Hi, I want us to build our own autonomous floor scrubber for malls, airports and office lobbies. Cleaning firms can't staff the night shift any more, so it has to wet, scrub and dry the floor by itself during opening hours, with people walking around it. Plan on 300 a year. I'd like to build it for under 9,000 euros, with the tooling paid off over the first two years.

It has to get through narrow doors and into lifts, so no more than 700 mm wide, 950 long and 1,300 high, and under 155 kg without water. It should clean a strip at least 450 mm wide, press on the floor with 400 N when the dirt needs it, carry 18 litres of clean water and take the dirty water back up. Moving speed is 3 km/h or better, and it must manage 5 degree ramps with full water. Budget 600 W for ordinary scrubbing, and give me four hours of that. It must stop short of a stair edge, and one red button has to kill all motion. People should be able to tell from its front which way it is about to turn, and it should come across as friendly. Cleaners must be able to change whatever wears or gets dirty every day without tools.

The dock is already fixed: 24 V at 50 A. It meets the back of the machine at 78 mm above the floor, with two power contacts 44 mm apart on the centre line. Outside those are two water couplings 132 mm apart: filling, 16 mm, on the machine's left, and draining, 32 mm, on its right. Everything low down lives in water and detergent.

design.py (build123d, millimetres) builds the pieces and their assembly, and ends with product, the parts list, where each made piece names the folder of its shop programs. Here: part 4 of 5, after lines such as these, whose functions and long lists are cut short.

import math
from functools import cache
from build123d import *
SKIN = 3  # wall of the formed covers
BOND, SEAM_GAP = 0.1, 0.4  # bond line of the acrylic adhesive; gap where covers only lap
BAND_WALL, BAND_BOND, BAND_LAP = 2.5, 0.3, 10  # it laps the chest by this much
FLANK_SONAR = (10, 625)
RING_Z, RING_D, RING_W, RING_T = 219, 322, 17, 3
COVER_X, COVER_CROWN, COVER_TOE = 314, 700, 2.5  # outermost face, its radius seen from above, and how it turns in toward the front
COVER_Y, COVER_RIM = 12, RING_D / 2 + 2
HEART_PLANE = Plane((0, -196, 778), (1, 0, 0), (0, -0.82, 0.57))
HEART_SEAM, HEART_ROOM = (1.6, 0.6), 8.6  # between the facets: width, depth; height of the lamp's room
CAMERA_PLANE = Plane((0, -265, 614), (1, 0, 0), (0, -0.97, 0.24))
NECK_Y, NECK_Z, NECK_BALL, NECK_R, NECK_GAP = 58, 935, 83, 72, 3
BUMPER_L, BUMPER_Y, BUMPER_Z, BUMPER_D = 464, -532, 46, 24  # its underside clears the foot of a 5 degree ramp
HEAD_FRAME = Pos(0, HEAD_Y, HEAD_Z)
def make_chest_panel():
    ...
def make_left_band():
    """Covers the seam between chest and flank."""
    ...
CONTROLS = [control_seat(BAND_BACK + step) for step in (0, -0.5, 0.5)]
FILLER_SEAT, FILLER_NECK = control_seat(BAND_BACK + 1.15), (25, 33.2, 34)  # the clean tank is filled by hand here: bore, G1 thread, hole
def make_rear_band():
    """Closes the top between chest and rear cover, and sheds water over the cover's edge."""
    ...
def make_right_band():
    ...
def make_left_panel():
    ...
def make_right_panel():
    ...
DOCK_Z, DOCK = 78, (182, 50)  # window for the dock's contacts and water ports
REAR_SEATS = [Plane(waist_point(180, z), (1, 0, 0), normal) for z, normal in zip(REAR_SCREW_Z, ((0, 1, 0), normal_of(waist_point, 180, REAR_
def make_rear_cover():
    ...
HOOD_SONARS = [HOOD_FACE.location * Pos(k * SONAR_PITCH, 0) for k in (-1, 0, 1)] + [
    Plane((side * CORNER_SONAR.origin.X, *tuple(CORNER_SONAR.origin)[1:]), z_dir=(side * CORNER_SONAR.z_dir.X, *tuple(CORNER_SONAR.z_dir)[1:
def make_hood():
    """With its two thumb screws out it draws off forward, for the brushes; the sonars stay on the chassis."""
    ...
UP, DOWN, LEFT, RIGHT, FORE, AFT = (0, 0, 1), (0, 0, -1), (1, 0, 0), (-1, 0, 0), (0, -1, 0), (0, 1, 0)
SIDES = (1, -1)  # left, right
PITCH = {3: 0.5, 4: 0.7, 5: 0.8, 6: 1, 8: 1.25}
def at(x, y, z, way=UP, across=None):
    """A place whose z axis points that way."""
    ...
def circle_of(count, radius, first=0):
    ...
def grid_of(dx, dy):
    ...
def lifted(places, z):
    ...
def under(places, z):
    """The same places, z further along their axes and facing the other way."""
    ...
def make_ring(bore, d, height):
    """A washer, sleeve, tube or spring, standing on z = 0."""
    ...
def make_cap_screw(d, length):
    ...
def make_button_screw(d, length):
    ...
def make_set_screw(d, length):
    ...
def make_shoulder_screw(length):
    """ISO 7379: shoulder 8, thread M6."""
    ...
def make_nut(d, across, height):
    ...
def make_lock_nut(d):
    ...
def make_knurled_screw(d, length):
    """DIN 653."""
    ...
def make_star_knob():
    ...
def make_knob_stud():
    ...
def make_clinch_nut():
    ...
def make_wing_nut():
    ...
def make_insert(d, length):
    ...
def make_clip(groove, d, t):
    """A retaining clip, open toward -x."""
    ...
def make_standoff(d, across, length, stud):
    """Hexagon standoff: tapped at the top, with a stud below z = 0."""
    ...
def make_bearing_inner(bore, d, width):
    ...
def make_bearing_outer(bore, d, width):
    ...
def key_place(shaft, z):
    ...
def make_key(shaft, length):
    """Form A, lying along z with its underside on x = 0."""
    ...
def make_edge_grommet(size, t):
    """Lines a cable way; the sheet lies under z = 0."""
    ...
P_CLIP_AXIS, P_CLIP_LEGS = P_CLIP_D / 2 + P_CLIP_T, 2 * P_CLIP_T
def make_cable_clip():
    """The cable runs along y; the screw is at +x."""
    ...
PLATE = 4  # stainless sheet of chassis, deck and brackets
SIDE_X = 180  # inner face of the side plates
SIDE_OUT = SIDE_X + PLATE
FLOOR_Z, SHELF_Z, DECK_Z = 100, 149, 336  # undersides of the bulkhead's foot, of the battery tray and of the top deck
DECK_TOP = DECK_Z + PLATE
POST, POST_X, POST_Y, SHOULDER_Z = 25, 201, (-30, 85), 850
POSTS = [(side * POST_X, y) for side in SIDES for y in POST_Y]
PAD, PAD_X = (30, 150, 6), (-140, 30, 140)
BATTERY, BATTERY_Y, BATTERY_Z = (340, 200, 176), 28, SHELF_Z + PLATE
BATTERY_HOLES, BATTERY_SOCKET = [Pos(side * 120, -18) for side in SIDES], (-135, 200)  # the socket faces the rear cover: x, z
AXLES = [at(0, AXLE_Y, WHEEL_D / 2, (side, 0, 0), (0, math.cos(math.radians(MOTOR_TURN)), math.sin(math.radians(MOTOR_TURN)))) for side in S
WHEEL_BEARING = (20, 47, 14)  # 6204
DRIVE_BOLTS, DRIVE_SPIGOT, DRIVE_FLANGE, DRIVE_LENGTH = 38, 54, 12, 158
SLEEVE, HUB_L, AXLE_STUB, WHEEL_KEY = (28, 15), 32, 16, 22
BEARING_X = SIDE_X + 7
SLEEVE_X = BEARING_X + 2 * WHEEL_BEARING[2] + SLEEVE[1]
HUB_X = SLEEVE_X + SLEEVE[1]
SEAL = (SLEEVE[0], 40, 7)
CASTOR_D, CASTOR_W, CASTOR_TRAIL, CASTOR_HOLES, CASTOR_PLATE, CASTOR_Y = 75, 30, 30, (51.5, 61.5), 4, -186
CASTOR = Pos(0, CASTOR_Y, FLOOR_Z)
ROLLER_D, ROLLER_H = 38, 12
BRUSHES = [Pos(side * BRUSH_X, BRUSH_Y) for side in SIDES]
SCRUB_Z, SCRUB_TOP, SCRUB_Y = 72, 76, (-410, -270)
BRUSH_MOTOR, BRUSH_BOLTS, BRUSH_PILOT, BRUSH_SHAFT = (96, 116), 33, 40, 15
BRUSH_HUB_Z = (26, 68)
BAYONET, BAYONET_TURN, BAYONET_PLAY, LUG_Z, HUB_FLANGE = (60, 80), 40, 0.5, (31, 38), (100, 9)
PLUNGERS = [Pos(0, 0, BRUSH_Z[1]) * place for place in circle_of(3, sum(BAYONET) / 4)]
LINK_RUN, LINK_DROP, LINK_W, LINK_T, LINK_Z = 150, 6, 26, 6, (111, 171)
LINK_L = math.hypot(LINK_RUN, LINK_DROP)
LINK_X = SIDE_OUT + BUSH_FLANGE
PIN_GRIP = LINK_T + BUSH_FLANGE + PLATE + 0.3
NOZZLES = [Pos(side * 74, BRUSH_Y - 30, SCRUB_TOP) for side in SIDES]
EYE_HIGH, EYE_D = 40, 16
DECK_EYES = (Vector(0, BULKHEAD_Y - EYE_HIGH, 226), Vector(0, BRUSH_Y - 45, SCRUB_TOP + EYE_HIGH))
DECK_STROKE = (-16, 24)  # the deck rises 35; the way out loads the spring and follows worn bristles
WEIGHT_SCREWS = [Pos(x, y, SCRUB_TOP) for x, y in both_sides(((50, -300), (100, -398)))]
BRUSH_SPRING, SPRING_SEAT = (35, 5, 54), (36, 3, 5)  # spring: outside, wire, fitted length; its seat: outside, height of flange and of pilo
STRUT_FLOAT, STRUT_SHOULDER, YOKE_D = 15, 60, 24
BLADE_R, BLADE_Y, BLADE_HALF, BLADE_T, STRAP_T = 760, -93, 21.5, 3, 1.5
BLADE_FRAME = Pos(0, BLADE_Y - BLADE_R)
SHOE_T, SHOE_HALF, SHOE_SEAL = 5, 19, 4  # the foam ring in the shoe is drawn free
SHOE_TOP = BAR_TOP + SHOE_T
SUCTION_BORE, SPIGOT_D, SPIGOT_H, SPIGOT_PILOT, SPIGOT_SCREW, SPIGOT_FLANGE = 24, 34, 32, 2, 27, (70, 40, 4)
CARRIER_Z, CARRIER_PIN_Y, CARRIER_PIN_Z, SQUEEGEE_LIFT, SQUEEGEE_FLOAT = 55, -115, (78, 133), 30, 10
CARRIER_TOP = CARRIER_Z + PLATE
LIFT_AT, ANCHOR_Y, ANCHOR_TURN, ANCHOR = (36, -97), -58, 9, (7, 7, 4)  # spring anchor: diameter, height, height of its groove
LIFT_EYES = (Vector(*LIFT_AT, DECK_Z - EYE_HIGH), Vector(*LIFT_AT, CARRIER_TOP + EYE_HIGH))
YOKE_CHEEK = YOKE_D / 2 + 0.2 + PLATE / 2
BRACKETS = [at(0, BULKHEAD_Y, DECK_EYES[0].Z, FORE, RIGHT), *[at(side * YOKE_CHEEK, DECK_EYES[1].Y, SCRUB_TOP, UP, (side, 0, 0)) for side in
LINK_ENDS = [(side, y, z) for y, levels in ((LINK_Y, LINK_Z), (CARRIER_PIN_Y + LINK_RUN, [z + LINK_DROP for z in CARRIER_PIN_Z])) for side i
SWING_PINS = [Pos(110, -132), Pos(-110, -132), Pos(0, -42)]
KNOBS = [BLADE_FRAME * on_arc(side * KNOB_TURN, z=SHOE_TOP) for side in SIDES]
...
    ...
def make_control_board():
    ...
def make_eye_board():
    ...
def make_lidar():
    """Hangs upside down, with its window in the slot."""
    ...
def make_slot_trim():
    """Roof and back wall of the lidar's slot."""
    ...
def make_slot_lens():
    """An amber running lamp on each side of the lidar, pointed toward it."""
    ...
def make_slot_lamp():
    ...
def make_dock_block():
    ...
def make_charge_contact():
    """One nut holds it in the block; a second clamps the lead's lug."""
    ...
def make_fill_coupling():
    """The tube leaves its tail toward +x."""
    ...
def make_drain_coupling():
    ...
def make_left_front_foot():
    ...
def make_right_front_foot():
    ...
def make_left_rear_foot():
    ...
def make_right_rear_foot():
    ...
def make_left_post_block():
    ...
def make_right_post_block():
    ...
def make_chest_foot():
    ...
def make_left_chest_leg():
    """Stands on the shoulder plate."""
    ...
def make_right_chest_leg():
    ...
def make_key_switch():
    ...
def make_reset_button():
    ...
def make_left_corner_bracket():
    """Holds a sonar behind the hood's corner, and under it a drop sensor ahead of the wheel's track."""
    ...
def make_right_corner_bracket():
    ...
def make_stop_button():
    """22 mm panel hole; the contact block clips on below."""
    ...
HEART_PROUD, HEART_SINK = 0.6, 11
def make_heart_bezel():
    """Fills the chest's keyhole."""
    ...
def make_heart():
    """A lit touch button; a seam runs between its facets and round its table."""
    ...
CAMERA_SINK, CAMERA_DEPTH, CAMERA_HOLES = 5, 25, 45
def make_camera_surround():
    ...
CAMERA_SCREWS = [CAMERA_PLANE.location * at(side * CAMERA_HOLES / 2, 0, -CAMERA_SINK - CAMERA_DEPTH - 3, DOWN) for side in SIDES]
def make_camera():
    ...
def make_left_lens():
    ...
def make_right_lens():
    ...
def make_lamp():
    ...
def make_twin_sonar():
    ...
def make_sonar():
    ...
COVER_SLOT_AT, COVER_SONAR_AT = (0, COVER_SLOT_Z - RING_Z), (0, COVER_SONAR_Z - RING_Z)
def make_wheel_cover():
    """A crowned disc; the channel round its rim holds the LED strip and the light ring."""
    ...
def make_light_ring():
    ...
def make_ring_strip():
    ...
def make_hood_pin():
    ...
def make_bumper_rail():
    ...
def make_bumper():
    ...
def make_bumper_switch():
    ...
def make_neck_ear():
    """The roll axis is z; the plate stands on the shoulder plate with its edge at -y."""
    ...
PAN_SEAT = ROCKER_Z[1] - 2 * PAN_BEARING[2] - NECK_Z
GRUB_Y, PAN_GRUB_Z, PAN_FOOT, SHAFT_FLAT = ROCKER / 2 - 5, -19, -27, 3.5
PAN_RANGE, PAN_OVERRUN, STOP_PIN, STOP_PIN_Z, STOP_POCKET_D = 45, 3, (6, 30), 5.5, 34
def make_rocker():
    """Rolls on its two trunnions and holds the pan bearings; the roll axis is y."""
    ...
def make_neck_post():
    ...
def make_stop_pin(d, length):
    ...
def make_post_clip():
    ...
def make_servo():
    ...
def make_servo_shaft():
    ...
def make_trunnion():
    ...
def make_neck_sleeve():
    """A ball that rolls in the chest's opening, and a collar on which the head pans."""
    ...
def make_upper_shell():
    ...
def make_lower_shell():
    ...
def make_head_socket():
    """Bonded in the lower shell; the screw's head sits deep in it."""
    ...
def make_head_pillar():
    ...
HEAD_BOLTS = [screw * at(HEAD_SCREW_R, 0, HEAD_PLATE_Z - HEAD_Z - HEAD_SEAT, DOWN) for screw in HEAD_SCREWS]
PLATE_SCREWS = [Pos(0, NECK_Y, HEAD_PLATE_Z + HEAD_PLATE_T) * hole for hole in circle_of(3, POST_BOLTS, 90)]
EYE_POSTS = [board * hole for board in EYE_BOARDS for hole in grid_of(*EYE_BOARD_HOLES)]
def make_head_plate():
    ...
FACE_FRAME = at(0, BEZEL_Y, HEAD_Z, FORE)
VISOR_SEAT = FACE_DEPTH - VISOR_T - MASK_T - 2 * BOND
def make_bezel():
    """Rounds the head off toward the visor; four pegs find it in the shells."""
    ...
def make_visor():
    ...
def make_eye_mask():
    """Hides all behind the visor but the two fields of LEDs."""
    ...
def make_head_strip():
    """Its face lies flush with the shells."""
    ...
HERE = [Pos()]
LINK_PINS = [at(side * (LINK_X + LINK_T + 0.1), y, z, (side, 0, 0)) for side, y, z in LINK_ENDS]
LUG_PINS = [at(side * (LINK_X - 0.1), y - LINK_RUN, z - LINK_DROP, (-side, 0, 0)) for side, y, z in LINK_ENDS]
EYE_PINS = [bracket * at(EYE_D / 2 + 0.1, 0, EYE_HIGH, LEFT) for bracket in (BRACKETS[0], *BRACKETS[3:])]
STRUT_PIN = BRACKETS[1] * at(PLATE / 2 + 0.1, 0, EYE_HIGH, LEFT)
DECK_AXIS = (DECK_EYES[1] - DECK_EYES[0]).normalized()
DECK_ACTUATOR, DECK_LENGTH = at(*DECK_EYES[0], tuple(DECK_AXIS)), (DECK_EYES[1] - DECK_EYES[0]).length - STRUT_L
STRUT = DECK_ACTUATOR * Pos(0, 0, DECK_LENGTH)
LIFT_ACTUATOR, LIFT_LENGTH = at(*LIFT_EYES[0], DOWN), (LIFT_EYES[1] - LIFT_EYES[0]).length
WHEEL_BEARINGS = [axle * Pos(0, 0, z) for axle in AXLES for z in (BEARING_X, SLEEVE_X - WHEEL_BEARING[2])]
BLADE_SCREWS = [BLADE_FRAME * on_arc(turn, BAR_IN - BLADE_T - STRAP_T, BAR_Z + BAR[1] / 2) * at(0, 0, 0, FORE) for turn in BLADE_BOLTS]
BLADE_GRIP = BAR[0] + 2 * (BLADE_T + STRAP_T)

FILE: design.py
CENTRING_ENDS = [anchor * at(0, ANCHOR[0] / 2, ANCHOR[2], AFT) for anchor in BAR_ANCHORS]
FLAPS = [BLADE_FRAME * end for end in BAR_ENDS]
FLAP_SCREWS = [flap * hole * Pos(0, 0, BLADE_T) for flap in FLAPS for hole in FLAP_HOLES]
FAN_Z, PIPE_FOOT = DECK_Z - FAN_GAP, TANK_Z - GROMMET_FLANGE[1]
DRAIN_FRAME = RECOVERY_FRAME * DRAIN
CUFFS = [SPIGOTS[1] * Pos(0, 0, SPIGOT_H), Pos(*FAN_AT, FAN_Z) * at(*FAN_HORN, -10 - FAN[1], DOWN), DRAIN_FRAME * at(0, 0, -DRAIN_VALVE[1] - DRAIN_TAIL, DOWN)]
ELBOWS = [SPIGOTS[0] * Pos(0, 0, SPIGOT_H), at(-COUPLING_X, DOCK_Y - DRAIN_TAIL, DOCK_Z, FORE)]
TEE, FORK = (UNITS[unit][0] * WATER_PORTS[unit][2] for unit in ("Strainer", "Water valve"))
PIPE_TOPS = [Pos(x, y, PIPE_FOOT + PIPE_L) * Rot(0, 0, -90) for x, y in (SUCTION_AT, FAN_AT)]
REAR_NUT = REAR_SCREWS[1] * Pos(0, 0, -SKIN - TAB_GAP * REAR_SEATS[1].z_dir.Y - PLATE)
TANK_TOP = TANK_Z + RECOVERY_TANK[1]
BOARD_POSTS = [BOARD_AT * hole for hole in grid_of(*BOARD_HOLES)]
CONTACTS = [DOCK_FRAME * Pos(side * CONTACT_X, 0, DOCK_BLOCK[2]) for side in SIDES]
WHEEL_COVERS = [Pos(0, 0, RING_Z) * Rot(0, 0, -side * COVER_TOE) * at(side * COVER_X, COVER_Y, 0, (side, 0, 0), (0, side, 0)) for side in SIDES]
FLANK_SONARS = [at(side * 258, *FLANK_SONAR, (side, 0, 0)) for side in SIDES]
HEART_AT = HEART_PLANE.offset(-HEART_SINK).location
LAMPS = [*[at(side * (POST_X + 12), 35, SHOULDER_Z - 8, (side, 0, 0)) for side in SIDES], HEART_AT * Pos(0, 0, HEART_ROOM)]
PAN_SERVO, ROLL_SERVO = Pos(0, NECK_Y, ROCKER_Z[0]), at(0, NECK_Y + NECK_EAR_Y + NECK_EAR[1], NECK_Z, FORE)
PAN_BEARINGS = [NECK_FRAME * Pos(0, 0, PAN_SEAT + k * PAN_BEARING[2]) for k in (0, 1)]
MASK_AT = FACE_FRAME * Pos(0, 0, VISOR_SEAT + BOND)
CASTOR_PARTS = ("Castor plate", "Castor fork", "Castor wheel")
UNIT_ORDER = (*BULKHEAD_UNITS, *NOSE_UNITS, *REAR_UNITS, *SIDE_UNITS[1], *SIDE_UNITS[-1], *PANEL_UNITS, "Safety relay", *HEAD_UNITS)
PLACES = {
    **{name: [place] for name, (place, size) in UNITS.items()},
    "Drive motor": lifted(AXLES, SIDE_X), "Drive output": lifted(AXLES, SIDE_X), "Bearing housing": lifted(AXLES, SIDE_OUT),
    "Wheel bearing outer": WHEEL_BEARINGS, "Wheel bearing inner": WHEEL_BEARINGS, "Bearing spacer": lifted(AXLES, BEARING_X + WHEEL_BEARING[2]),
    "Axle sleeve": [axle * Pos(0, 0, z) for axle in AXLES for z in (BEARING_X + WHEEL_BEARING[2], SLEEVE_X)], "Shaft seal": lifted(AXLES, SLEEVE_X + 1),
    "Axle": AXLES, **{name: [axle * key_place(*key) for axle in AXLES] for name, key in zip(("Motor key", "Wheel key"), AXLE_KEYS)}, "Wheel centre": AXLES, "Tyre": AXLES,
    "Wheel washer": lifted(AXLES, HUB_X + HUB_L), "Wheel screw": lifted(AXLES, HUB_X + HUB_L + 4), "Drive screw": DRIVE_SCREWS,
    **{name: [CASTOR] for name in CASTOR_PARTS},
    "Castor screw": CASTOR_SCREWS, "Castor nut": under(CASTOR_SCREWS, -PLATE - CASTOR_PLATE),
    "Brush motor": lifted(BRUSHES, SCRUB_TOP), "Brush shaft": BRUSHES, "Brush motor screw": BRUSH_SCREWS, "Weight screw": WEIGHT_SCREWS, "Brush hub": BRUSHES,
    "Brush key": [brush * key_place(BRUSH_SHAFT, BRUSH_KEY[1]) for brush in BRUSHES], "Plunger": [brush * plunger for brush in BRUSHES for plunger in PLUNGERS],
    "Hub washer": under(BRUSHES, BRUSH_HUB_Z[0]), "Hub screw": under(BRUSHES, BRUSH_HUB_Z[0] - 2), "Nozzle": NOZZLES, "Nozzle nut": under(NOZZLES, -PLATE),
    "Brush": [brush * Rot(0, 0, LUG_TURNS[0] + side * BAYONET_TURN) for brush, side in zip(BRUSHES, SIDES)],
    "Link": [at(side * (LINK_X + LINK_T / 2), y - LINK_RUN / 2, z - LINK_DROP / 2, (side, 0, 0), (0, LINK_RUN, LINK_DROP)) for side, y, z in LINK_ENDS],
    "Link bush": under(LINK_PINS + LUG_PINS, -LINK_T - 0.1), "Link pin": LINK_PINS + LUG_PINS, "Link clip": lifted(LINK_PINS + LUG_PINS, -PIN_GRIP - 1.05),
    "Deck bracket": BRACKETS[:3], "Eye bracket": BRACKETS[3:4], "Float bracket": BRACKETS[4:], "Bracket screw": BRACKET_SCREWS, "Bracket nut": under(BRACKET_SCREWS, -2 * PLATE),
    "Eye pin": EYE_PINS, "Strut pin": [STRUT_PIN], "Eye clip": lifted(EYE_PINS, -EYE_D - 0.95) + lifted([STRUT_PIN], -2 * YOKE_CHEEK - PLATE - 0.95),
    "Deck actuator": [DECK_ACTUATOR], "Deck actuator rod": [DECK_ACTUATOR], "Squeegee actuator": [LIFT_ACTUATOR], "Squeegee actuator rod": [LIFT_ACTUATOR],
    "Spring seat": [STRUT], "Strut yoke": [STRUT], "Brush spring": lifted([STRUT], SPRING_SEAT[1]), "Strut screw": lifted([STRUT], SPRING_SEAT[2] + STRUT_SHOULDER),
    **{name: [BLADE_FRAME] for name in ("Squeegee bar", "Front blade", "Rear blade", "Front strap", "Rear strap")},
    "Blade screw": BLADE_SCREWS, "Wing nut": under(BLADE_SCREWS, -BLADE_GRIP), "End flap": FLAPS, "Flap washer": FLAP_SCREWS, "Flap screw": lifted(FLAP_SCREWS, 0.8),
    "Star knob": KNOBS, "Knob stud": KNOBS, "Shoe seal": [Pos(0, BLADE_Y, SHOE_TOP - SPIGOT_PILOT - SHOE_SEAL)], "Spigot": SPIGOTS, "Spigot screw": SPIGOT_SCREWS,
    "Slide pad": lifted(SWING_PINS, SHOE_TOP), "Swing screw": lifted(SWING_PINS, CARRIER_TOP), "Roller": ROLLERS, "Roller screw": lifted(ROLLERS, ROLLER_H),
    "Centring spring": CENTRING_ENDS, "Spring anchor": BAR_ANCHORS + CARRIER_ANCHORS, "Hose cuff": CUFFS, "Elbow cuff": ELBOWS,
    "Pad": [Pos(x, y, DECK_TOP) for y in (RECOVERY_Y, CLEAN_Y) for x in PAD_X], "Port gasket": [Pos(*pipe, DECK_TOP) for pipe in (SUCTION_AT, FAN_AT)],
    "Battery": [Pos(0, BATTERY_Y, BATTERY_Z)], "Battery screw": BATTERY_SCREWS, "Deck screw": DECK_SCREWS, "Deck nut": under(DECK_SCREWS, -2 * PLATE),
    "Deck grommet": DECK_WAYS, "Wall grommet": WALL_WAYS, "Round grommet": ROUND_WAYS, "Head grommet": HEAD_WAYS, "Cable clip": CLIPS, "Clip screw": CLIP_SCREWS,
    "Upright": [Pos(x, y, DECK_TOP) for x, y in POSTS], "Upright screw": POST_SCREWS, "Shoulder screw": SHOULDER_SCREWS,
    "Suction motor": [Pos(*FAN_AT, FAN_Z)], "Fan gasket": [Pos(*FAN_AT, DECK_Z - FAN_GASKET)], "Fan collar": [Pos(*FAN_AT, FAN_Z - FAN[1] - 60)],
    "Fan screw": FAN_SCREWS, "Fan spacer": under(FAN_SCREWS, -PLATE), "Tank stop screw": TANK_STOP_SCREWS, "Dosing tee": [TEE], "Hose fork": [FORK],
    "Clean tank": [CLEAN_FRAME], "Recovery tank": [RECOVERY_FRAME], "Tank inlet": [CLEAN_FRAME * Pos(*FILLER_AT, CLEAN_TANK[1])],
    "Filler neck": [FILLER_SEAT], "Filler nut": under([FILLER_SEAT], -BAND_WALL - 0.8), "Filler cap": lifted([FILLER_SEAT], FILLER_FLANGE[1]),
    "Tank fitting": [CLEAN_FRAME * port for port in CLEAN_PORTS[:2]], "Overflow fitting": [CLEAN_FRAME * CLEAN_PORTS[2]],
    "Drain fitting": [DRAIN_FRAME], "Drain seal": lifted([DRAIN_FRAME], TANK_WALL), "Drain valve": [DRAIN_FRAME],
    "Level switch": [*[CLEAN_FRAME * port for port in CLEAN_PORTS[3:]], RECOVERY_FRAME * RECOVERY_PORTS[0]],
    "Port seal": [*[CLEAN_FRAME * port for port in CLEAN_PORTS], *[RECOVERY_FRAME * port for port in RECOVERY_PORTS]],
    "Grommet": [RECOVERY_FRAME * pipe for pipe in PIPES], "Standpipe": lifted(PIPE_TOPS, -PIPE_L), "Basket": PIPE_TOPS[:1], "Float valve": PIPE_TOPS[1:],
    "Lid gasket": [Pos(0, RECOVERY_Y, TANK_TOP + LID_GAP - LID_GASKET)], "Tank lid": [Pos(0, RECOVERY_Y, TANK_TOP + LID_GAP)],
    "Lid nut": [RECOVERY_FRAME * nut for nut in LID_NUTS], "Lid screw": [RECOVERY_FRAME * nut * Pos(0, 0, LID_GAP + LID_T) for nut in LID_NUTS],
    "Tray screw": TRAY_SCREWS, "Pouch": [Pos(*POUCH_AT, TRAY_Z + TRAY_T)],
    "Unit screw": ear_screws(*UNIT_ORDER), "Panel screw": PANEL_SCREWS,
    "Control board": [BOARD_AT * Pos(0, 0, BOARD_POST)], "Eye board": lifted(EYE_BOARDS, BOARD_POST), "Board post": BOARD_POSTS + EYE_POSTS, "Board screw": lifted(BOARD_POSTS + EYE_POSTS, BOARD_POST + BOARD_T),
    "Lidar": [Pos(0, LIDAR_Y, DECK_Z)], "Lidar screw": LIDAR_SCREWS, "Trim post": TRIM_POSTS, "Trim screw": lifted(TRIM_POSTS, TRIM_POST[2] + TRIM_T),
    "Slot lens": SLOT_LAMPS, "Slot lamp": SLOT_LAMPS,
    "Dock block": [DOCK_FRAME], "Dock screw": DOCK_SCREWS, "Charge contact": CONTACTS, "Contact nut": under(CONTACTS, -DOCK_BLOCK[2]) + under(CONTACTS, -DOCK_BLOCK[2] - 6.8),
    **{name: [DOCK_FRAME * Pos(side * COUPLING_X, 0, DOCK_BLOCK[2])] for side, name in zip(SIDES, ("Fill coupling", "Drain coupling"))},
    "Cover screw": CHEST_SCREWS, "Flank screw": FLANK_SCREWS, "Rear washer": REAR_SCREWS, "Rear screw": lifted(REAR_SCREWS, 1.6),
    "Rear nut": under([REAR_NUT], 0), "Rear post": [REAR_POST], "Insert": lifted(CHEST_SCREWS, -PLATE) + lifted(FLANK_SCREWS, -POST),
    "Heart": [HEART_AT], "Lamp": LAMPS, "Camera": [CAMERA_PLANE.offset(-CAMERA_SINK).location], "Camera screw": CAMERA_SCREWS,
    "Stop button": CONTROLS[:1], "Key switch": CONTROLS[1:2], "Reset button": CONTROLS[2:], "Stop nut": under(CONTROLS, -BAND_WALL - 0.3),
    "Wheel cover": WHEEL_COVERS, "Light ring": WHEEL_COVERS, "Ring strip": WHEEL_COVERS,
    "Twin sonar": FLANK_SONARS + [cover * Pos(*COVER_SONAR_AT, -1) * Rot(0, 0, 90) for cover in WHEEL_COVERS],
    "Sonar": lifted(HOOD_SONARS[:3], -SKIN - 0.2), "Corner sonar": lifted(HOOD_SONARS[3:], -CORNER_SINK),
    "Corner screw": CORNER_SCREWS, "Sensor insert": lifted(ear_screws(*NOSE_UNITS), -EAR_T),
    "Hood pin": HOOD_PINS, "Hood screw": under(HOOD_PINS, -PLATE), "Hood knob": HOOD_SCREWS,
    "Bumper screw": BUMPER_SCREWS, "Bumper nut": under(BUMPER_SCREWS, -BUMPER_RAIL_T - SKIN - 0.1), "Bumper switch": [at(0, BUMPER_Y + BUMPER_D / 2 - 1, BUMPER_Z, LEFT)],
    "Neck ear": NECK_EARS, "Neck screw": NECK_SCREWS, "Roll bearing outer": NECK_EARS, "Roll bearing inner": NECK_EARS, "Roll shim": lifted(NECK_EARS, -EAR_GAP),
    **{name: [NECK_FRAME] for name in ("Rocker", "Neck post", "Neck sleeve")},
    "Pan bearing outer": PAN_BEARINGS, "Pan bearing inner": PAN_BEARINGS, "Post clip": [NECK_FRAME * Pos(0, 0, PAN_SEAT - 1.05)],
    "Servo": [PAN_SERVO, ROLL_SERVO], "Servo shaft": [PAN_SERVO, ROLL_SERVO], "Trunnion": [NECK_EARS[1] * Pos(0, 0, -12)],
    "Servo screw": [servo * hole * at(0, 0, 6 - SERVO[1], DOWN) for servo in (PAN_SERVO, ROLL_SERVO) for hole in grid_of(SERVO_HOLES, SERVO_HOLES)],
    "Roll grub": [NECK_FRAME * at(20 + tip, side * GRUB_Y, 0, LEFT) for side, tip in zip(SIDES, (SHAFT_FLAT, ROLL_BEARING[0] / 2))],
    "Pan grub": [NECK_FRAME * at(SHAFT_FLAT + 5, 0, PAN_GRUB_Z, LEFT)], "Stop pin": [NECK_FRAME * at(-STOP_PIN[1] / 2, 0, STOP_PIN_Z, LEFT)],
    "Roll stop pin": [ear * Pos(0, -ROLL_PIN_R, -EAR_GAP - ROLL_PIN_DEPTH) for ear in NECK_EARS],
    "Sleeve screw": [Pos(0, NECK_Y, ROCKER_Z[1] + SLEEVE_WEB) * hole for hole in grid_of(ROCKER_SCREWS, ROCKER_SCREWS)],
    **{name: [HEAD_FRAME] for name in ("Upper shell", "Lower shell", "Head strip")},
    "Head socket": HEAD_SCREWS, "Head pillar": HEAD_SCREWS, "Head screw": HEAD_BOLTS, "Head insert": lifted(HEAD_BOLTS, -HEAD_SEAT - HEAD_PLATE_T), "Plate screw": PLATE_SCREWS,
    "Bezel": [FACE_FRAME], "Eye mask": [MASK_AT], "Visor": [MASK_AT * Pos(0, 0, MASK_T + 0.1)]}


def copies(name, piece):
    return [place * piece for place in PLACES.get(name, HERE)]


def of(name, *numbers):
    """The names of these copies of a piece, or of all of them."""
    return [f"{name}-{k}" for k in numbers or range(1, len(PLACES.get(name, HERE)) + 1)]


def every(*pieces):
    return [copy for name in pieces for copy in of(name)]


def put(names, way, travel=60):
    return {"put": names, "from": [round(v, 4) for v in way], "travel": travel}


def fit(name, *numbers, way=UP, travel=25):
    """Steps that bring each copy in along one of its own axes."""
    ways = {}
    for copy in of(name, *numbers):
        place = PLACES[name][int(copy.rpartition("-")[2]) - 1]
        ways.setdefault(tuple(round(v, 4) + 0 for v in (place * Pos(*way)).position - place.position), []).append(copy)
    return [put(names, axis, travel) for axis, names in ways.items()]


def mount(*units):
    return [step for unit in units for k in [2 * UNIT_ORDER.index(unit)] for step in (*fit(unit, travel=20), *fit("Unit screw", k + 1, k + 2, travel=12))]


def group(name, *steps):
    return {"group": name, "steps": list(steps)}


def joined(how, name, *others):
    return [[name, other, how] for other in others]


def paired(how, first, second):
    return [[a, b, how] for a, b in zip(first, second, strict=True)]


def hinge(name, on, moves, point, axis, **more):
    return {"name": name, "type": "hinge", "on": on, "moves": moves, "at": list(parked(on, point)), "axis": [round(v, 6) + 0 for v in parked_way(on, axis)], **more}


def slide(name, on, moves, point, axis, travel, **more):
    return {**hinge(name, on, moves, point, axis, **more), "type": "slide", "range": list(travel)}


def made(folder, material, finish, **more):
    return {"folder": folder, "material": material, "finish": finish, **more}


def bought(name, material, finish, grams, *threads, **more):
    return {"bought": name, "material": material, "finish": finish, "grams": grams, **({"threads": [t for kind in threads for t in kind]} if threads else {}), **more}


def stainless(name):
    return {"bought": name, "material": "stainless steel", "finish": "stainless steel"}


def tapped(places, d, depth, male=False, pitch=None):
    return [{"male": male, "d": d, "pitch": pitch or PITCH[d], "from": list(place.position), "to": list((place * Pos(0, 0, -depth)).position)} for place in places]


def socket(unit, along=0.0, run=20):
    """The two points by which a lead leaves a unit's socket."""
    place, (w, h, d) = UNITS[unit]
    return [tuple((place * Pos(along, -h / 2 - out, 0.2 * d + 2)).position) for out in (-4, run)]


def mouth(place, run, inside=6):
    """The two points by which a tube leaves a port."""
    return [tuple((place * Pos(0, 0, out)).position) for out in (-inside, run)]


def port(unit, end, run):
    return mouth(UNITS[unit][0] * WATER_PORTS[unit][1 + end], run)


def clipped(k, *runs):
    """Points on the axis of a cable clip."""
    return [tuple((CLIPS[k] * Pos(0, run, P_CLIP_AXIS)).position) for run in runs]


def header(name, run):
    """The two points by which a lead leaves a plug on the control board."""
    return [tuple((BOARD_AT * Pos(*HEADERS[name], BOARD_POST + BOARD_T + out)).position) for out in (2, run)]

def lead(d, finish, *corners):
    """A cable or hose along straight runs, with a bend at each corner; a corner that moves names its body first."""
    bodies, points = zip(*[(p[0], parked(p[0], p[1:])) if isinstance(p[0], str) else ("frame", Vector(p)) for p in corners])
    runs = [b - a for a, b in zip(points, points[1:])]
    needs = [0, *[4 * d * math.tan(math.radians(a.get_angle(b)) / 2) + 1 for a, b in zip(runs, runs[1:])], 0]
    room = [min(1, (run.length - 2) / (needs[k] + needs[k + 1] + 0.01)) for k, run in enumerate(runs)]
    takes = [need * min(room[max(k - 1, 0):k + 1]) for k, need in enumerate(needs)]
    through = [[bodies[k + end], list(points[k + end] + run.normalized() * takes[k + end] * (1 - 2 * end)), list(run.normalized())] for k, run in enumerate(runs) for end in (0, 1)]
    return {"d": d, "finish": finish, "through": through}


def pair(*corners):
    """The two cores of a lamp, switch or small load, side by side."""
    return [lead(1.6, colour, *[(*p[:-3], *(v + aside for v in p[-3:])) for p in corners]) for colour, aside in ((RED, 0.6), (BLACK, -0.6))]


def wheel_unit(k):
    side, near = SIDES[k - 1], (2 * k - 1, 2 * k)
    inward, outward = (-side, 0, 0), (side, 0, 0)
    bearing = lambda n: put(of("Wheel bearing outer", n) + of("Wheel bearing inner", n), inward)
    return [{"put": of("Drive motor", k) + of("Drive output", k), "path": [[-side * 10, 0, 0], [0, 0, -160]]},
            group(f"hub {k}", put(of("Bearing housing", k), outward), bearing(near[1]), put(of("Bearing spacer", k) + of("Axle sleeve", near[0]), inward), bearing(near[0]),
                  put(of("Axle", k), inward, 110), put(of("Shaft seal", k), outward), put(of("Axle sleeve", near[1]), outward), *fit("Motor key", k, way=LEFT), *fit("Wheel key", k, way=LEFT)),
            put([f"@hub {k}"], outward), *fit("Drive screw", *range(4 * k - 3, 4 * k + 1), travel=35),
            put(of("Wheel centre", k) + of("Tyre", k), outward), *fit("Wheel washer", k), *fit("Wheel screw", k)]


def flank_unit(k):
    side, hand = SIDES[k - 1], HANDS[k - 1].capitalize()
    inward, outward = (-side, 0, 0), (side, 0, 0)
    return [group(f"wheel cover {k}", *fit("Wheel cover", k), *fit("Ring strip", k), *fit("Light ring", k), *fit("Twin sonar", k + 2)),
            group(f"flank {k}", put(of(f"{hand} panel"), outward), put(every(f"{hand} front foot", f"{hand} rear foot", f"{hand} post block", f"{hand} lens"), inward),
                  *fit("Insert", k + 4, travel=10), *fit("Twin sonar", k), put([f"@wheel cover {k}"], outward), put(of(f"{hand} band"), outward)),
            {"put": [f"@flank {k}"], "path": [[0, 0, FLANK_PEG[1] + 1], [side * 250, 0, 0]]}, *fit("Flank screw", k, travel=40)]


def corner_unit(k):
    side, hand = SIDES[k - 1], HANDS[k - 1].capitalize()
    return [group(f"corner {k}", put(of(f"{hand} corner bracket"), UP), *fit("Sensor insert", 2 * k - 1, 2 * k, travel=10), *mount(NOSE_UNITS[k - 1]), *fit("Corner sonar", 3 - k)),
            put([f"@corner {k}"], (side, 0, 0)), *fit("Corner screw", 2 * k - 1, 2 * k, travel=12)]


def linked(*numbers):
    """Pins these links, each with its two bushes, to their lugs."""
    ends = [k + len(LINK_ENDS) for k in numbers]
    return [*[step for k, end in zip(numbers, ends) for step in (group(f"link {k}", *fit("Link", k), *fit("Link bush", k, end)), put([f"@link {k}"], AFT))],
            *fit("Link pin", *ends), *fit("Link clip", *ends, way=LEFT)]


def brush_unit(k):
    """The plungers are set against the brush."""
    side = SIDES[k - 1]
    return [group(f"brush {k}", *fit("Brush hub", k), {**put(of("Brush", k), DOWN, 30), "turn": {"at": list(parked("deck", BRUSHES[k - 1].position)), "axis": UP, "angle": -side * BAYONET_TURN}},
                  *fit("Plunger", *range(3 * k - 2, 3 * k + 1))),
            put([f"@brush {k}"], DOWN, 80), *fit("Hub washer", k, travel=40), *fit("Hub screw", k, travel=40)]


HANDS = ("left", "right")
LINKS = [f"{hand} {level} {kind}" for kind in ("link", "squeegee link") for hand in HANDS for level in ("lower", "upper")]
ROLLER_NAMES = [f"{hand} {kind} roller" for kind in ("end", "floor", "tail") for hand in HANDS]
STEEL, ALLOY, NYLON = "stainless steel 304", "aluminium 6061-T6", "PA12"
WHITE, SILVER, BLUE = "#f2f2f0 paint", "#b9bbbd paint", "#4db8f0 plastic"
BLACK, RED, SIGNAL, HOSE = "black rubber", "red rubber", "dark grey rubber", "#9fc6e0 plastic"
NOSE_JUNCTION, REAR_JUNCTION, WATER_JUNCTION, PANEL_JUNCTION = (-45, -440, 180), (-112, 238, 141), (206, -40, 186), (160, -212, 500)  # where looms branch
NECK_JUNCTION, HEAD_JUNCTION = (62, NECK_Y, 895), (50, -55, 1044)
PLUG_Y, STUD_Y = BATTERY_Y + BATTERY[1] / 2 - 17, DOCK_Y - 17  # where leads end in the battery's socket, and on the contacts' studs
FLANK_JUNCTIONS = [(side * 228, 0, 460) for side in SIDES]
BODIES = {
    "frame": of("Battery tray"),
    **{f"{hand} wheel": [copy for name in ("Drive output", "Axle", "Wheel centre", "Tyre", "Wheel washer", "Wheel screw", "Motor key", "Wheel key") for copy in of(name, k)]
       + [copy for name in ("Wheel bearing inner", "Axle sleeve") for copy in of(name, 2 * k - 1, 2 * k)] for k, hand in enumerate(HANDS, 1)},
    "castor fork": of("Castor fork"), "castor wheel": of("Castor wheel"),
    **{link: of("Link", k) + of("Link bush", k, k + len(LINKS)) for k, link in enumerate(LINKS, 1)},
    "deck": every("Brush deck", "Deck weight", "Weight screw", "Brush motor", "Brush motor screw", "Nozzle", "Nozzle nut", "Strut pin") + of("Link pin")[8:12] + of("Link clip")[8:12]
    + of("Deck bracket", 2, 3) + of("Bracket screw")[2:6] + of("Bracket nut")[2:6] + of("Eye clip", 4),
    "deck actuator": of("Deck actuator"), "deck rod": every("Deck actuator rod", "Spring seat", "Strut screw", "Brush spring"), "strut yoke": of("Strut yoke"),
    **{f"{hand} brush": [copy for name in ("Brush shaft", "Brush key", "Hub washer", "Hub screw", "Brush hub", "Brush") for copy in of(name, k)] + of("Plunger")[3 * k - 3:3 * k]
       for k, hand in enumerate(HANDS, 1)},
    "squeegee actuator": of("Squeegee actuator"), "squeegee rod": of("Squeegee actuator rod") + of("Eye pin", 3) + of("Eye clip", 3),
    "carrier": every("Carrier", "Centring spring", "Float bracket") + of("Spring anchor", 3, 4) + of("Bracket screw", 9, 10) + of("Bracket nut", 9, 10)
    + of("Link pin")[12:] + of("Link clip")[12:] + of("Roller screw", 3, 4),
    "squeegee": every("Squeegee shoe", "Shoe seal", "Star knob", "Knob stud", "Squeegee bar", "Front blade", "Rear blade", "Front strap", "Rear strap", "Blade screw", "Wing nut", "End flap",
                      "Flap washer", "Flap screw", "Slide pad", "Swing screw")
    + of("Spigot", 1) + of("Spigot screw", 1, 2) + of("Spring anchor", 1, 2) + of("Roller screw", 1, 2) + of("Elbow cuff", 1),
    **{roller: of("Roller", k) for k, roller in enumerate(ROLLER_NAMES, 1)},
    "neck": every("Rocker", "Neck sleeve", "Sleeve screw", "Pan bearing outer", "Roll bearing inner", "Roll shim", "Trunnion", "Roll grub", "Roll stop pin")
    + of("Servo", 1) + of("Servo screw", 1, 2, 3, 4) + of("Servo shaft", 2),
    "head": every("Neck post", "Pan bearing inner", "Post clip", "Pan grub", "Stop pin", "Head plate", "Plate screw", "Upper shell", "Lower shell", "Head strip", "Head socket", "Head pillar",
                  "Head screw", "Head insert", "Bezel", "Eye mask", "Visor", "Eye board", "Head grommet", *HEAD_UNITS) + of("Servo shaft", 1)
    + of("Board post", *range(5, 13)) + of("Board screw", *range(5, 13)) + of("Unit screw")[-4:] + of("Cable clip", 4) + of("Clip screw", 4)}


# ---------------------------------------------------------------- parked
# The sizes above give deck and squeegee on the floor. The robot stands as it travels and parks, with both actuators drawn in
LINK_ARM = Vector(0, -LINK_RUN, -LINK_DROP)


def swung(pivot, arm, shift):
    """The turn about a pin along x that makes an arm follow the shift of its end."""
    before, after = (math.degrees(math.atan2(way.Z, way.Y)) for way in (arm, arm + shift))
    return Pos(pivot) * Rot(after - before, 0, 0) * Pos(-pivot)


def hoisted(eyes, draw):
    """How a body on parallel links shifts when its actuator draws in, and how that swings."""
    arm, low, high = eyes[1] - eyes[0], 0, LINK_RUN / 2
    for _ in range(40):
        shift = Vector(0, LINK_RUN - math.sqrt(LINK_L ** 2 - ((low + high) / 2 - LINK_DROP) ** 2), (low + high) / 2)
        low, high = (shift.Z, high) if (arm + shift).length > arm.length - draw else (low, shift.Z)
    return shift, swung(eyes[0], arm, shift)


(DECK_SHIFT, DECK_SWING), (CARRIER_SHIFT, LIFT_SWING) = hoisted(DECK_EYES, -DECK_STROKE[0]), hoisted(LIFT_EYES, SQUEEGEE_LIFT)
PARKED = {**{link: swung(Vector(0, y, z), LINK_ARM, shift) for link, (_, y, z), shift in zip(LINKS, LINK_ENDS, 4 * [DECK_SHIFT] + 4 * [CARRIER_SHIFT])},
          **dict.fromkeys(("deck", "left brush", "right brush"), Pos(DECK_SHIFT)), **dict.fromkeys(("carrier", "squeegee", *ROLLER_NAMES[:4]), Pos(CARRIER_SHIFT)),
          "deck actuator": DECK_SWING, **dict.fromkeys(("deck rod", "strut yoke"), DECK_SWING * Pos(DECK_AXIS * DECK_STROKE[0])),
          "squeegee actuator": LIFT_SWING, "squeegee rod": LIFT_SWING * Pos(0, 0, SQUEEGEE_LIFT)}
for body, move in PARKED.items():
    for name, _, copy_number in (copy.rpartition("-") for copy in BODIES[body]):
        PLACES[name] = [move * place if k == int(copy_number) else place for k, place in enumerate(PLACES.get(name, HERE), 1)]
DECK_TRAVEL, SQUEEGEE_TRAVEL = DECK_STROKE[1] - DECK_STROKE[0], SQUEEGEE_LIFT + SQUEEGEE_FLOAT


def parked(body, point):
    """Where a point of a body stands."""
    return (PARKED.get(body, Pos()) * Pos(Vector(point))).position


def parked_way(body, way):
    return parked(body, way) - parked(body, (0, 0, 0))


if __name__ == "__main__":
    assembly = Compound(children=[
        *copies("Battery tray", make_battery_tray()),  # Battery tray
        *copies("Left side plate", make_left_side_plate()),  # Left side plate
        *copies("Right side plate", make_right_side_plate()),  # Right side plate
        *copies("Bulkhead", make_bulkhead()),  # Bulkhead
        *copies("Nose plate", make_nose_plate()),  # Nose plate
        *copies("Top deck", make_top_deck()),  # Top deck
        *copies("Deck screw", make_button_screw(6, 16)),  # Deck screw
        *copies("Deck nut", make_lock_nut(6)),  # Deck nut
        *copies("Deck grommet", make_edge_grommet(DECK_WAY, PLATE)),  # Deck grommet
        *copies("Wall grommet", make_edge_grommet(WALL_WAY, PLATE)),  # Wall grommet
        *copies("Round grommet", make_edge_grommet(ROUND_WAY, PLATE)),  # Round grommet
        *copies("Head grommet", make_edge_grommet(HEAD_WAY, HEAD_PLATE_T)),  # Head grommet
        *copies("Cable clip", make_cable_clip()),  # Cable clip
        *copies("Clip screw", make_button_screw(4, 8)),  # Clip screw
        *copies("Upright", make_upright()),  # Upright
        *copies("Upright screw", make_cap_screw(8, 25)),  # Upright screw
        *copies("Shoulder plate", make_shoulder_plate()),  # Shoulder plate
        *copies("Shoulder screw", make_cap_screw(8, 20)),  # Shoulder screw
        *copies("Pad", make_pad()),  # Pad
        *copies("Battery", make_battery()),  # Battery
        *copies("Battery screw", make_cap_screw(6, 16)),  # Battery screw
        *copies("Drive motor", make_drive_motor()),  # Drive motor
        *copies("Drive output", make_drive_output()),  # Drive output
        *copies("Bearing housing", make_bearing_housing()),  # Bearing housing
        *copies("Drive screw", make_cap_screw(8, 30)),  # Drive screw
        *copies("Wheel bearing outer", make_bearing_outer(*WHEEL_BEARING)),  # Wheel bearing outer
        *copies("Wheel bearing inner", make_bearing_inner(*WHEEL_BEARING)),  # Wheel bearing inner
        *copies("Bearing spacer", make_bearing_spacer()),  # Bearing spacer
        *copies("Axle sleeve", make_axle_sleeve()),  # Axle sleeve
        *copies("Shaft seal", make_ring(*SEAL)),  # Shaft seal
        *copies("Axle", make_axle()),  # Axle
        *copies("Motor key", make_key(AXLE_STUB, WHEEL_KEY)),  # Motor key
        *copies("Wheel key", make_key(WHEEL_BEARING[0], WHEEL_KEY)),  # Wheel key
        *copies("Wheel centre", make_wheel_centre()),  # Wheel centre
        *copies("Tyre", make_tyre()),  # Tyre
        *copies("Wheel washer", make_ring(8.4, 24, 4)),  # Wheel washer
        *copies("Wheel screw", make_cap_screw(8, 20)),  # Wheel screw
        *copies("Castor plate", make_castor_plate()),  # Castor plate
        *copies("Castor fork", make_castor_fork()),  # Castor fork
        *copies("Castor wheel", make_castor_wheel()),  # Castor wheel
        *copies("Castor screw", make_button_screw(6, 16)),  # Castor screw
        *copies("Castor nut", make_lock_nut(6)),  # Castor nut
        *copies("Brush deck", make_brush_deck()),  # Brush deck
        *copies("Deck weight", make_deck_weight()),  # Deck weight
        *copies("Weight screw", make_button_screw(6, 20)),  # Weight screw
        *copies("Brush motor", make_brush_motor()),  # Brush motor
        *copies("Brush shaft", make_brush_shaft()),  # Brush shaft
        *copies("Brush motor screw", make_button_screw(6, 12)),  # Brush motor screw
        *copies("Brush key", make_key(BRUSH_SHAFT, BRUSH_KEY[0])),  # Brush key
        *copies("Brush hub", make_brush_hub()),  # Brush hub
        *copies("Plunger", make_plunger()),  # Plunger
        *copies("Hub washer", make_ring(6.4, 24, 2)),  # Hub washer
        *copies("Hub screw", make_cap_screw(6, 16)),  # Hub screw
        *copies("Brush", make_brush()),  # Brush
        *copies("Nozzle", make_nozzle()),  # Nozzle
        *copies("Nozzle nut", make_nut(8, 13, 6.8)),  # Nozzle nut
        *copies("Link", make_link()),  # Link
        *copies("Link bush", make_link_bush()),  # Link bush
        *copies("Link pin", make_link_pin()),  # Link pin
        *copies("Link clip", make_clip(8, 16, 1)),  # Link clip
        *copies("Deck bracket", make_deck_bracket()),  # Deck bracket
        *copies("Eye bracket", make_eye_bracket()),  # Eye bracket
        *copies("Float bracket", make_float_bracket()),  # Float bracket
        *copies("Bracket screw", make_button_screw(6, 16)),  # Bracket screw
        *copies("Bracket nut", make_lock_nut(6)),  # Bracket nut
        *copies("Eye pin", make_eye_pin()),  # Eye pin
        *copies("Eye clip", make_clip(5, 11, 0.7)),  # Eye clip
        *copies("Deck actuator", make_actuator(DECK_LENGTH, DECK_STROKE, 15)),  # Deck actuator
        *copies("Deck actuator rod", make_actuator_rod(DECK_LENGTH)),  # Deck actuator rod
        *copies("Spring seat", make_spring_seat()),  # Spring seat
        *copies("Brush spring", make_brush_spring()),  # Brush spring
        *copies("Strut yoke", make_strut_yoke()),  # Strut yoke
        *copies("Strut screw", make_shoulder_screw(STRUT_SHOULDER)),  # Strut screw
        *copies("Strut pin", make_strut_pin()),  # Strut pin
        *copies("Squeegee actuator", make_actuator(LIFT_LENGTH, (-SQUEEGEE_LIFT, SQUEEGEE_FLOAT), 8.05)),  # Squeegee actuator
        *copies("Squeegee actuator rod", make_actuator_rod(LIFT_LENGTH, 20)),  # Squeegee actuator rod
        *copies("Squeegee bar", make_squeegee_bar()),  # Squeegee bar
        *copies("Front blade", make_front_blade()),  # Front blade
        *copies("Rear blade", make_rear_blade()),  # Rear blade
        *copies("Front strap", make_front_strap()),  # Front strap
        *copies("Rear strap", make_rear_strap()),  # Rear strap
        *copies("Blade screw", make_button_screw(5, 45)),  # Blade screw
        *copies("Wing nut", make_wing_nut()),  # Wing nut
        *copies("End flap", make_end_flap()),  # End flap
        *copies("Flap washer", make_ring(4.3, 9, 0.8)),  # Flap washer
        *copies("Flap screw", make_knurled_screw(4, 12)),  # Flap screw
        *copies("Squeegee shoe", make_squeegee_shoe()),  # Squeegee shoe
        *copies("Shoe seal", make_shoe_seal()),  # Shoe seal
        *copies("Star knob", make_star_knob()),  # Star knob
        *copies("Knob stud", make_knob_stud()),  # Knob stud
        *copies("Spigot", make_spigot()),  # Spigot
        *copies("Spigot screw", make_button_screw(5, 8)),  # Spigot screw
        *copies("Slide pad", make_slide_pad()),  # Slide pad
        *copies("Swing screw", make_shoulder_screw(SWING_SHOULDER)),  # Swing screw
        *copies("Hose cuff", make_hose_cuff()),  # Hose cuff
        *copies("Elbow cuff", make_elbow_cuff()),  # Elbow cuff
        *copies("Roller", make_roller()),  # Roller
        *copies("Roller screw", make_shoulder_screw(ROLLER_H)),  # Roller screw
        *copies("Carrier", make_carrier()),  # Carrier
        *copies("Centring spring", make_centring_spring()),  # Centring spring
        *copies("Spring anchor", make_spring_anchor()),  # Spring anchor
        *copies("Suction motor", make_suction_motor()),  # Suction motor
        *copies("Fan gasket", make_fan_gasket()),  # Fan gasket
        *copies("Fan collar", make_fan_collar()),  # Fan collar
        *copies("Fan screw", make_button_screw(5, 16)),  # Fan screw
        *copies("Fan spacer", make_ring(5.3, FAN_SPACER, FAN_GAP)),  # Fan spacer
        *copies("Clean tank", make_clean_tank()),  # Clean tank
        *copies("Recovery tank", make_recovery_tank()),  # Recovery tank
        *copies("Tank inlet", make_tank_inlet()),  # Tank inlet
        *copies("Filler neck", make_filler_neck()),  # Filler neck
        *copies("Filler nut", make_nut(FILLER_NECK[1], 38, 7)),  # Filler nut
        *copies("Filler cap", make_filler_cap()),  # Filler cap
        *copies("Tank fitting", make_tank_fitting(TUBE)),  # Tank fitting
        *copies("Overflow fitting", make_tank_fitting(OVERFLOW_TUBE)),  # Overflow fitting
        *copies("Drain fitting", make_drain_fitting()),  # Drain fitting
        *copies("Drain seal", make_ring(DRAIN_HOLE, DRAIN_FLANGE[0], DRAIN_SEAL[0])),  # Drain seal
        *copies("Drain valve", make_drain_valve()),  # Drain valve
        *copies("Port gasket", make_port_gasket()),  # Port gasket
        *copies("Tank stop", make_tank_stop()),  # Tank stop
        *copies("Tank stop screw", make_button_screw(4, 8)),  # Tank stop screw
        *copies("Dosing tee", make_dosing_tee()),  # Dosing tee
        *copies("Hose fork", make_hose_fork()),  # Hose fork
        *copies("Level switch", make_level_switch()),  # Level switch
        *copies("Port seal", make_port_seal()),  # Port seal
        *copies("Grommet", make_grommet()),  # Grommet
        *copies("Standpipe", make_standpipe()),  # Standpipe
        *copies("Basket", make_basket()),  # Basket
        *copies("Float valve", make_float_valve()),  # Float valve
        *copies("Tank lid", make_tank_lid()),  # Tank lid
        *copies("Lid gasket", make_lid_gasket()),  # Lid gasket
        *copies("Lid nut", make_lid_nut()),  # Lid nut
        *copies("Lid screw", make_thumb_screw()),  # Lid screw
        *copies("Pouch tray", make_pouch_tray()),  # Pouch tray
        *copies("Tray screw", make_button_screw(5, 12)),  # Tray screw
        *copies("Pouch", make_pouch()),  # Pouch
        *copies("Water pump", make_unit("Water pump")),  # Water pump
        *copies("Strainer", make_unit("Strainer")),  # Strainer
        *copies("Water valve", make_unit("Water valve")),  # Water valve
        *copies("Fill valve", make_unit("Fill valve")),  # Fill valve
        *copies("Dosing pump", make_unit("Dosing pump")),  # Dosing pump
        *copies("Electronics panel", make_electronics_panel()),  # Electronics panel
        *copies("Panel screw", make_button_screw(4, 8)),  # Panel screw
        *copies("Computer", make_unit("Computer")),  # Computer
        *copies("Modem", make_unit("Modem")),  # Modem
        *copies("Converter", make_unit("Converter")),  # Converter
        *copies("Wheel driver", make_unit("Wheel driver")),  # Wheel driver
        *copies("Brush driver", make_unit("Brush driver")),  # Brush driver
        *copies("Contactor", make_unit("Contactor")),  # Contactor
        *copies("Main fuse", make_unit("Main fuse")),  # Main fuse
        *copies("Isolator", make_unit("Isolator")),  # Isolator
        *copies("Fuse block", make_unit("Fuse block")),  # Fuse block
        *copies("Charge diode", make_unit("Charge diode")),  # Charge diode
        *copies("Left drop sensor", make_unit("Left drop sensor")),  # Left drop sensor
        *copies("Right drop sensor", make_unit("Right drop sensor")),  # Right drop sensor
        *copies("Left rear drop sensor", make_unit("Left rear drop sensor")),  # Left rear drop sensor
        *copies("Right rear drop sensor", make_unit("Right rear drop sensor")),  # Right rear drop sensor
        *copies("Rear sonar", make_unit("Rear sonar")),  # Rear sonar
        *copies("Safety relay", make_unit("Safety relay")),  # Safety relay
        *copies("Speaker", make_unit("Speaker")),  # Speaker
        *copies("Amplifier", make_unit("Amplifier")),  # Amplifier
        *copies("Unit screw", make_button_screw(4, 6)),  # Unit screw
        *copies("Control board", make_control_board()),  # Control board
        *copies("Eye board", make_eye_board()),  # Eye board
        *copies("Board post", make_standoff(3, 5.5, BOARD_POST, 5)),  # Board post
        *copies("Board screw", make_button_screw(3, 6)),  # Board screw
        *copies("Lidar", make_lidar()),  # Lidar
        *copies("Lidar screw", make_button_screw(4, 10)),  # Lidar screw
        *copies("Slot trim", make_slot_trim()),  # Slot trim
        *copies("Trim post", make_standoff(4, 7, TRIM_POST[2], 6)),  # Trim post
        *copies("Trim screw", make_button_screw(4, 8)),  # Trim screw
        *copies("Slot lens", make_slot_lens()),  # Slot lens
        *copies("Slot lamp", make_slot_lamp()),  # Slot lamp
        *copies("Dock block", make_dock_block()),  # Dock block
        *copies("Dock screw", make_button_screw(5, 20)),  # Dock screw
        *copies("Charge contact", make_charge_contact()),  # Charge contact
        *copies("Contact nut", make_nut(8, 13, 6.8)),  # Contact nut
        *copies("Fill coupling", make_fill_coupling()),  # Fill coupling
        *copies("Drain coupling", make_drain_coupling()),  # Drain coupling
        *copies("Chest panel", make_chest_panel()),  # Chest panel
        *copies("Chest foot", make_chest_foot()),  # Chest foot
        *copies("Left chest leg", make_left_chest_leg()),  # Left chest leg
        *copies("Right chest leg", make_right_chest_leg()),  # Right chest leg
        *copies("Rear band", make_rear_band()),  # Rear band
        *copies("Heart bezel", make_heart_bezel()),  # Heart bezel
        *copies("Heart", make_heart()),  # Heart
        *copies("Camera surround", make_camera_surround()),  # Camera surround
        *copies("Camera", make_camera()),  # Camera
        *copies("Camera screw", make_button_screw(3, 6)),  # Camera screw
        *copies("Stop button", make_stop_button()),  # Stop button
        *copies("Key switch", make_key_switch()),  # Key switch
        *copies("Reset button", make_reset_button()),  # Reset button
        *copies("Stop nut", make_ring(22, 29, 6)),  # Stop nut
        *copies("Left panel", make_left_panel()),  # Left panel
        *copies("Right panel", make_right_panel()),  # Right panel
        *copies("Left band", make_left_band()),  # Left band
        *copies("Right band", make_right_band()),  # Right band
        *copies("Left front foot", make_left_front_foot()),  # Left front foot
        *copies("Right front foot", make_right_front_foot()),  # Right front foot
        *copies("Left rear foot", make_left_rear_foot()),  # Left rear foot
        *copies("Right rear foot", make_right_rear_foot()),  # Right rear foot
        *copies("Left post block", make_left_post_block()),  # Left post block
        *copies("Right post block", make_right_post_block()),  # Right post block
        *copies("Left lens", make_left_lens()),  # Left lens
        *copies("Right lens", make_right_lens()),  # Right lens
        *copies("Lamp", make_lamp()),  # Lamp
        *copies("Wheel cover", make_wheel_cover()),  # Wheel cover
        *copies("Light ring", make_light_ring()),  # Light ring
        *copies("Ring strip", make_ring_strip()),  # Ring strip
        *copies("Twin sonar", make_twin_sonar()),  # Twin sonar
        *copies("Insert", make_insert(5, 8)),  # Insert
        *copies("Cover screw", make_button_screw(5, 12)),  # Cover screw
        *copies("Flank screw", make_cap_screw(5, 35)),  # Flank screw
        *copies("Rear cover", make_rear_cover()),  # Rear cover
        *copies("Rear washer", make_ring(6.4, 12, 1.6)),  # Rear washer
        *copies("Rear screw", make_knurled_screw(6, 16)),  # Rear screw
        *copies("Rear nut", make_clinch_nut()),  # Rear nut
        *copies("Rear post", make_standoff(6, 10, REAR_POST_L, 6)),  # Rear post
        *copies("Hood", make_hood()),  # Hood
        *copies("Sonar", make_sonar()),  # Sonar
        *copies("Corner sonar", make_sonar()),  # Corner sonar
        *copies("Left corner bracket", make_left_corner_bracket()),  # Left corner bracket
        *copies("Right corner bracket", make_right_corner_bracket()),  # Right corner bracket
        *copies("Corner screw", make_button_screw(4, 8)),  # Corner screw
        *copies("Sensor insert", make_insert(4, 6)),  # Sensor insert
        *copies("Hood pin", make_hood_pin()),  # Hood pin
        *copies("Hood screw", make_button_screw(5, 12)),  # Hood screw
        *copies("Hood knob", make_knurled_screw(5, 16)),  # Hood knob
        *copies("Bumper rail", make_bumper_rail()),  # Bumper rail
        *copies("Bumper", make_bumper()),  # Bumper
        *copies("Bumper switch", make_bumper_switch()),  # Bumper switch
        *copies("Bumper screw", make_button_screw(4, 12)),  # Bumper screw
        *copies("Bumper nut", make_lock_nut(4)),  # Bumper nut
        *copies("Neck ear", make_neck_ear()),  # Neck ear
        *copies("Neck screw", make_cap_screw(5, 16)),  # Neck screw
        *copies("Roll bearing outer", make_bearing_outer(*ROLL_BEARING)),  # Roll bearing outer
        *copies("Roll bearing inner", make_bearing_inner(*ROLL_BEARING)),  # Roll bearing inner
        *copies("Roll shim", make_ring(8.05, 12, EAR_GAP)),  # Roll shim
        *copies("Rocker", make_rocker()),  # Rocker
        *copies("Trunnion", make_trunnion()),  # Trunnion
        *copies("Roll grub", make_set_screw(4, 20)),  # Roll grub
        *copies("Pan bearing outer", make_bearing_outer(*PAN_BEARING)),  # Pan bearing outer
        *copies("Pan bearing inner", make_bearing_inner(*PAN_BEARING)),  # Pan bearing inner
        *copies("Neck post", make_neck_post()),  # Neck post
        *copies("Post clip", make_post_clip()),  # Post clip
        *copies("Pan grub", make_set_screw(4, 5)),  # Pan grub
        *copies("Stop pin", make_stop_pin(*STOP_PIN)),  # Stop pin
        *copies("Roll stop pin", make_stop_pin(*ROLL_PIN)),  # Roll stop pin
        *copies("Servo", make_servo()),  # Servo
        *copies("Servo shaft", make_servo_shaft()),  # Servo shaft
        *copies("Servo screw", make_cap_screw(3, 35)),  # Servo screw
        *copies("Neck sleeve", make_neck_sleeve()),  # Neck sleeve
        *copies("Sleeve screw", make_button_screw(4, 12)),  # Sleeve screw
        *copies("Head plate", make_head_plate()),  # Head plate
        *copies("Plate screw", make_cap_screw(4, 12)),  # Plate screw
        *copies("Upper shell", make_upper_shell()),  # Upper shell
        *copies("Lower shell", make_lower_shell()),  # Lower shell
        *copies("Head socket", make_head_socket()),  # Head socket
        *copies("Head pillar", make_head_pillar()),  # Head pillar
        *copies("Head insert", make_insert(4, 6)),  # Head insert
        *copies("Head screw", make_cap_screw(4, 20)),  # Head screw
        *copies("Head strip", make_head_strip()),  # Head strip
        *copies("Bezel", make_bezel()),  # Bezel
        *copies("Eye mask", make_eye_mask()),  # Eye mask
        *copies("Visor", make_visor()),  # Visor
    ])

    product = {
        "name": "LeoScrub autonomous floor scrubber",
        "yearly": 300,
        "pieces": {
            "Battery tray": made("battery_tray", STEEL, "stainless steel"),
            "Left side plate": made("left_side_plate", STEEL, "stainless steel"),
            "Right side plate": made("right_side_plate", STEEL, "stainless steel"),
            "Bulkhead": made("bulkhead", STEEL, "stainless steel"),
            "Nose plate": made("nose_plate", STEEL, "stainless steel"),
            "Top deck": made("top_deck", STEEL, "stainless steel"),
            "Deck screw": stainless("ISO7380 M6x16"),
            "Deck nut": stainless("ISO7040 M6"),
            "Deck grommet": bought("cable grommet 34 x 24, 4 mm panel, EPDM", "rubber EPDM", BLACK, 2),
            "Wall grommet": bought("cable grommet 70 x 36, 4 mm panel, EPDM", "rubber EPDM", BLACK, 4),
            "Round grommet": bought("cable grommet for a 36 mm hole, 4 mm panel, EPDM", "rubber EPDM", BLACK, 3),
            "Head grommet": bought("cable grommet 70 x 34, 5 mm panel, EPDM", "rubber EPDM", BLACK, 4),
            "Cable clip": bought("nylon P-clip 8 mm, 10 wide, M4, black", "PA6", "black plastic", 0.75, flexible=True),
            "Clip screw": stainless("ISO7380 M4x8"),
            "Upright": made("upright", ALLOY, "aluminium"),
            "Upright screw": stainless("ISO4762 M8x25"),
            "Shoulder plate": made("shoulder_plate", STEEL, "stainless steel"),
            "Shoulder screw": stainless("ISO4762 M8x20"),
            "Pad": made("pad", "rubber EPDM", BLACK),
            "Battery": bought("lithium iron phosphate battery 24 V 100 Ah, 8 cells, with management board, protection and thermistor", "aluminium", "#23272b paint", 23000, tapped(under(BATTERY_HOLES, 0), 6, 14)),
            "Battery screw": stainless("ISO4762 M6x16"),

            "Drive motor": bought("brushless planetary gear motor 24 V 250 W, 25:1, 21 N m, with encoder, spring brake with hand release, and keyed hollow shaft", "aluminium", "black paint", 4600, tapped(circle_of(4, DRIVE_BOLTS, 45), 8, 17)),
            "Drive output": bought("brushless planetary gear motor 24 V 250 W, 25:1, 21 N m, with encoder, spring brake with hand release, and keyed hollow shaft", "steel", "steel", 200),
            "Bearing housing": made("bearing_housing", ALLOY, "aluminium"),
            "Drive screw": stainless("ISO4762 M8x30"),
            "Wheel bearing outer": {"bought": "BEARING 6204"},
            "Wheel bearing inner": {"bought": "BEARING 6204"},
            "Bearing spacer": made("bearing_spacer", ALLOY, "aluminium"),
            "Axle sleeve": made("axle_sleeve", STEEL, "stainless steel"),
            "Shaft seal": bought("radial shaft seal 28 x 40 x 7, NBR", "rubber NBR", BLACK, 8),
            "Axle": made("axle", STEEL, "stainless steel"),
            "Motor key": bought("parallel key DIN 6885 A 5 x 5 x 22", "stainless steel", "steel", 4),
            "Wheel key": bought("parallel key DIN 6885 A 6 x 6 x 22", "stainless steel", "steel", 6),
            "Wheel centre": bought("drive wheel 200 x 50, non-marking polyurethane on cast iron, keyed bore 20", "cast iron", "dark grey paint", 3000),
            "Tyre": bought("drive wheel 200 x 50, non-marking polyurethane on cast iron, keyed bore 20", "rubber", "#2a2a2a rubber", 550),
            "Wheel washer": bought("thick washer 8.4 x 24 x 4", "stainless steel", "steel", 12),
            "Wheel screw": stainless("ISO4762 M8x20"),
            "Castor plate": bought("heavy stainless swivel castor for M6 screws, 100 high, sealed races, wheel 75 x 30 of cast polyurethane on aluminium, 180 kg", "stainless steel", "steel", 197),
            "Castor fork": bought("heavy stainless swivel castor for M6 screws, 100 high, sealed races, wheel 75 x 30 of cast polyurethane on aluminium, 180 kg", "stainless steel", "steel", 245),
            "Castor wheel": bought("heavy stainless swivel castor for M6 screws, 100 high, sealed races, wheel 75 x 30 of cast polyurethane on aluminium, 180 kg", "rubber", "grey", 200),
            "Castor screw": stainless("ISO7380 M6x16"),
            "Castor nut": stainless("ISO7040 M6"),
            "Brush deck": made("brush_deck", STEEL, "stainless steel"),
            "Deck weight": made("deck_weight", "mild steel S235", "black paint"),
            "Weight screw": stainless("ISO7380 M6x20"),
            "Brush motor": bought("brushless planetary gear motor 24 V 250 W, 15:1, 200 rpm, 10 N m, sealed", "aluminium", "black paint", 4300, tapped(under(circle_of(4, BRUSH_BOLTS, 45), 0), 6, 12)),
            "Brush shaft": bought("brushless planetary gear motor 24 V 250 W, 15:1, 200 rpm, 10 N m, sealed", "stainless steel", "steel", 130, tapped(under(HERE, BRUSH_SHAFT_END), 6, 16)),
            "Brush motor screw": stainless("ISO7380 M6x12"),
            "Brush key": bought("parallel key DIN 6885 A 5 x 5 x 32", "stainless steel", "steel", 6),
            "Brush hub": made("brush_hub", ALLOY, "aluminium"),
            "Plunger": bought("ball plunger M6 x 14, slot, stainless, 7 to 14 N", "stainless steel", "steel", 2.5, tapped(lifted(HERE, 14), 6, 14, male=True)),
            "Hub washer": bought("large washer 6.4 x 24 x 2", "stainless steel", "steel", 6),
            "Hub screw": stainless("ISO4762 M6x16"),
            "Brush": bought("disc brush 10 inch, mixed polypropylene and nylon bristles, three-lug centre", "PP", "#232323 plastic", 950),
            "Nozzle": bought("push-in bulkhead fitting M8 for 6 mm tube", "brass", "nickel", 14, tapped(HERE, 8, 12, male=True)),
            "Nozzle nut": stainless("ISO4032 M8"),
            "Link": made("link", STEEL, "stainless steel"),
            "Link bush": made("link_bush", "acetal (POM)", "white plastic"),
            "Link pin": made("link_pin", STEEL, "stainless steel"),
            "Link clip": stainless("DIN6799 8"),
            "Deck bracket": made("deck_bracket", STEEL, "stainless steel"),
            "Eye bracket": made("eye_bracket", STEEL, "stainless steel"),
            "Float bracket": made("float_bracket", STEEL, "stainless steel"),
            "Bracket screw": stainless("ISO7380 M6x16"),
            "Bracket nut": stainless("ISO7040 M6"),
            "Eye pin": made("eye_pin", "brass C360", "brass"),
            "Eye clip": stainless("DIN6799 5"),
            "Deck actuator": bought("electric linear actuator 24 V, 1000 N, 6 mm/s, stroke 40, with potentiometer and end switches", "aluminium", "aluminium", 750),
            "Deck actuator rod": bought("electric linear actuator 24 V, 1000 N, 6 mm/s, stroke 40, with potentiometer and end switches", "stainless steel", "chrome", 150, tapped(lifted(HERE, DECK_LENGTH), 6, 12)),
            "Spring seat": made("spring_seat", STEEL, "stainless steel"),
            "Brush spring": made("brush_spring", STEEL, "stainless steel"),
            "Strut yoke": made("strut_yoke", "brass C360", "brass"),
            "Strut screw": bought("shoulder screw 8 x 60, M6", "stainless steel", "steel", 31, tapped(lifted(HERE, -STRUT_SHOULDER), 6, 11, male=True)),
            "Strut pin": made("strut_pin", "brass C360", "brass"),
            "Squeegee actuator": bought("electric linear actuator 24 V, 300 N, 10 mm/s, stroke 40, with end switches", "aluminium", "aluminium", 650),
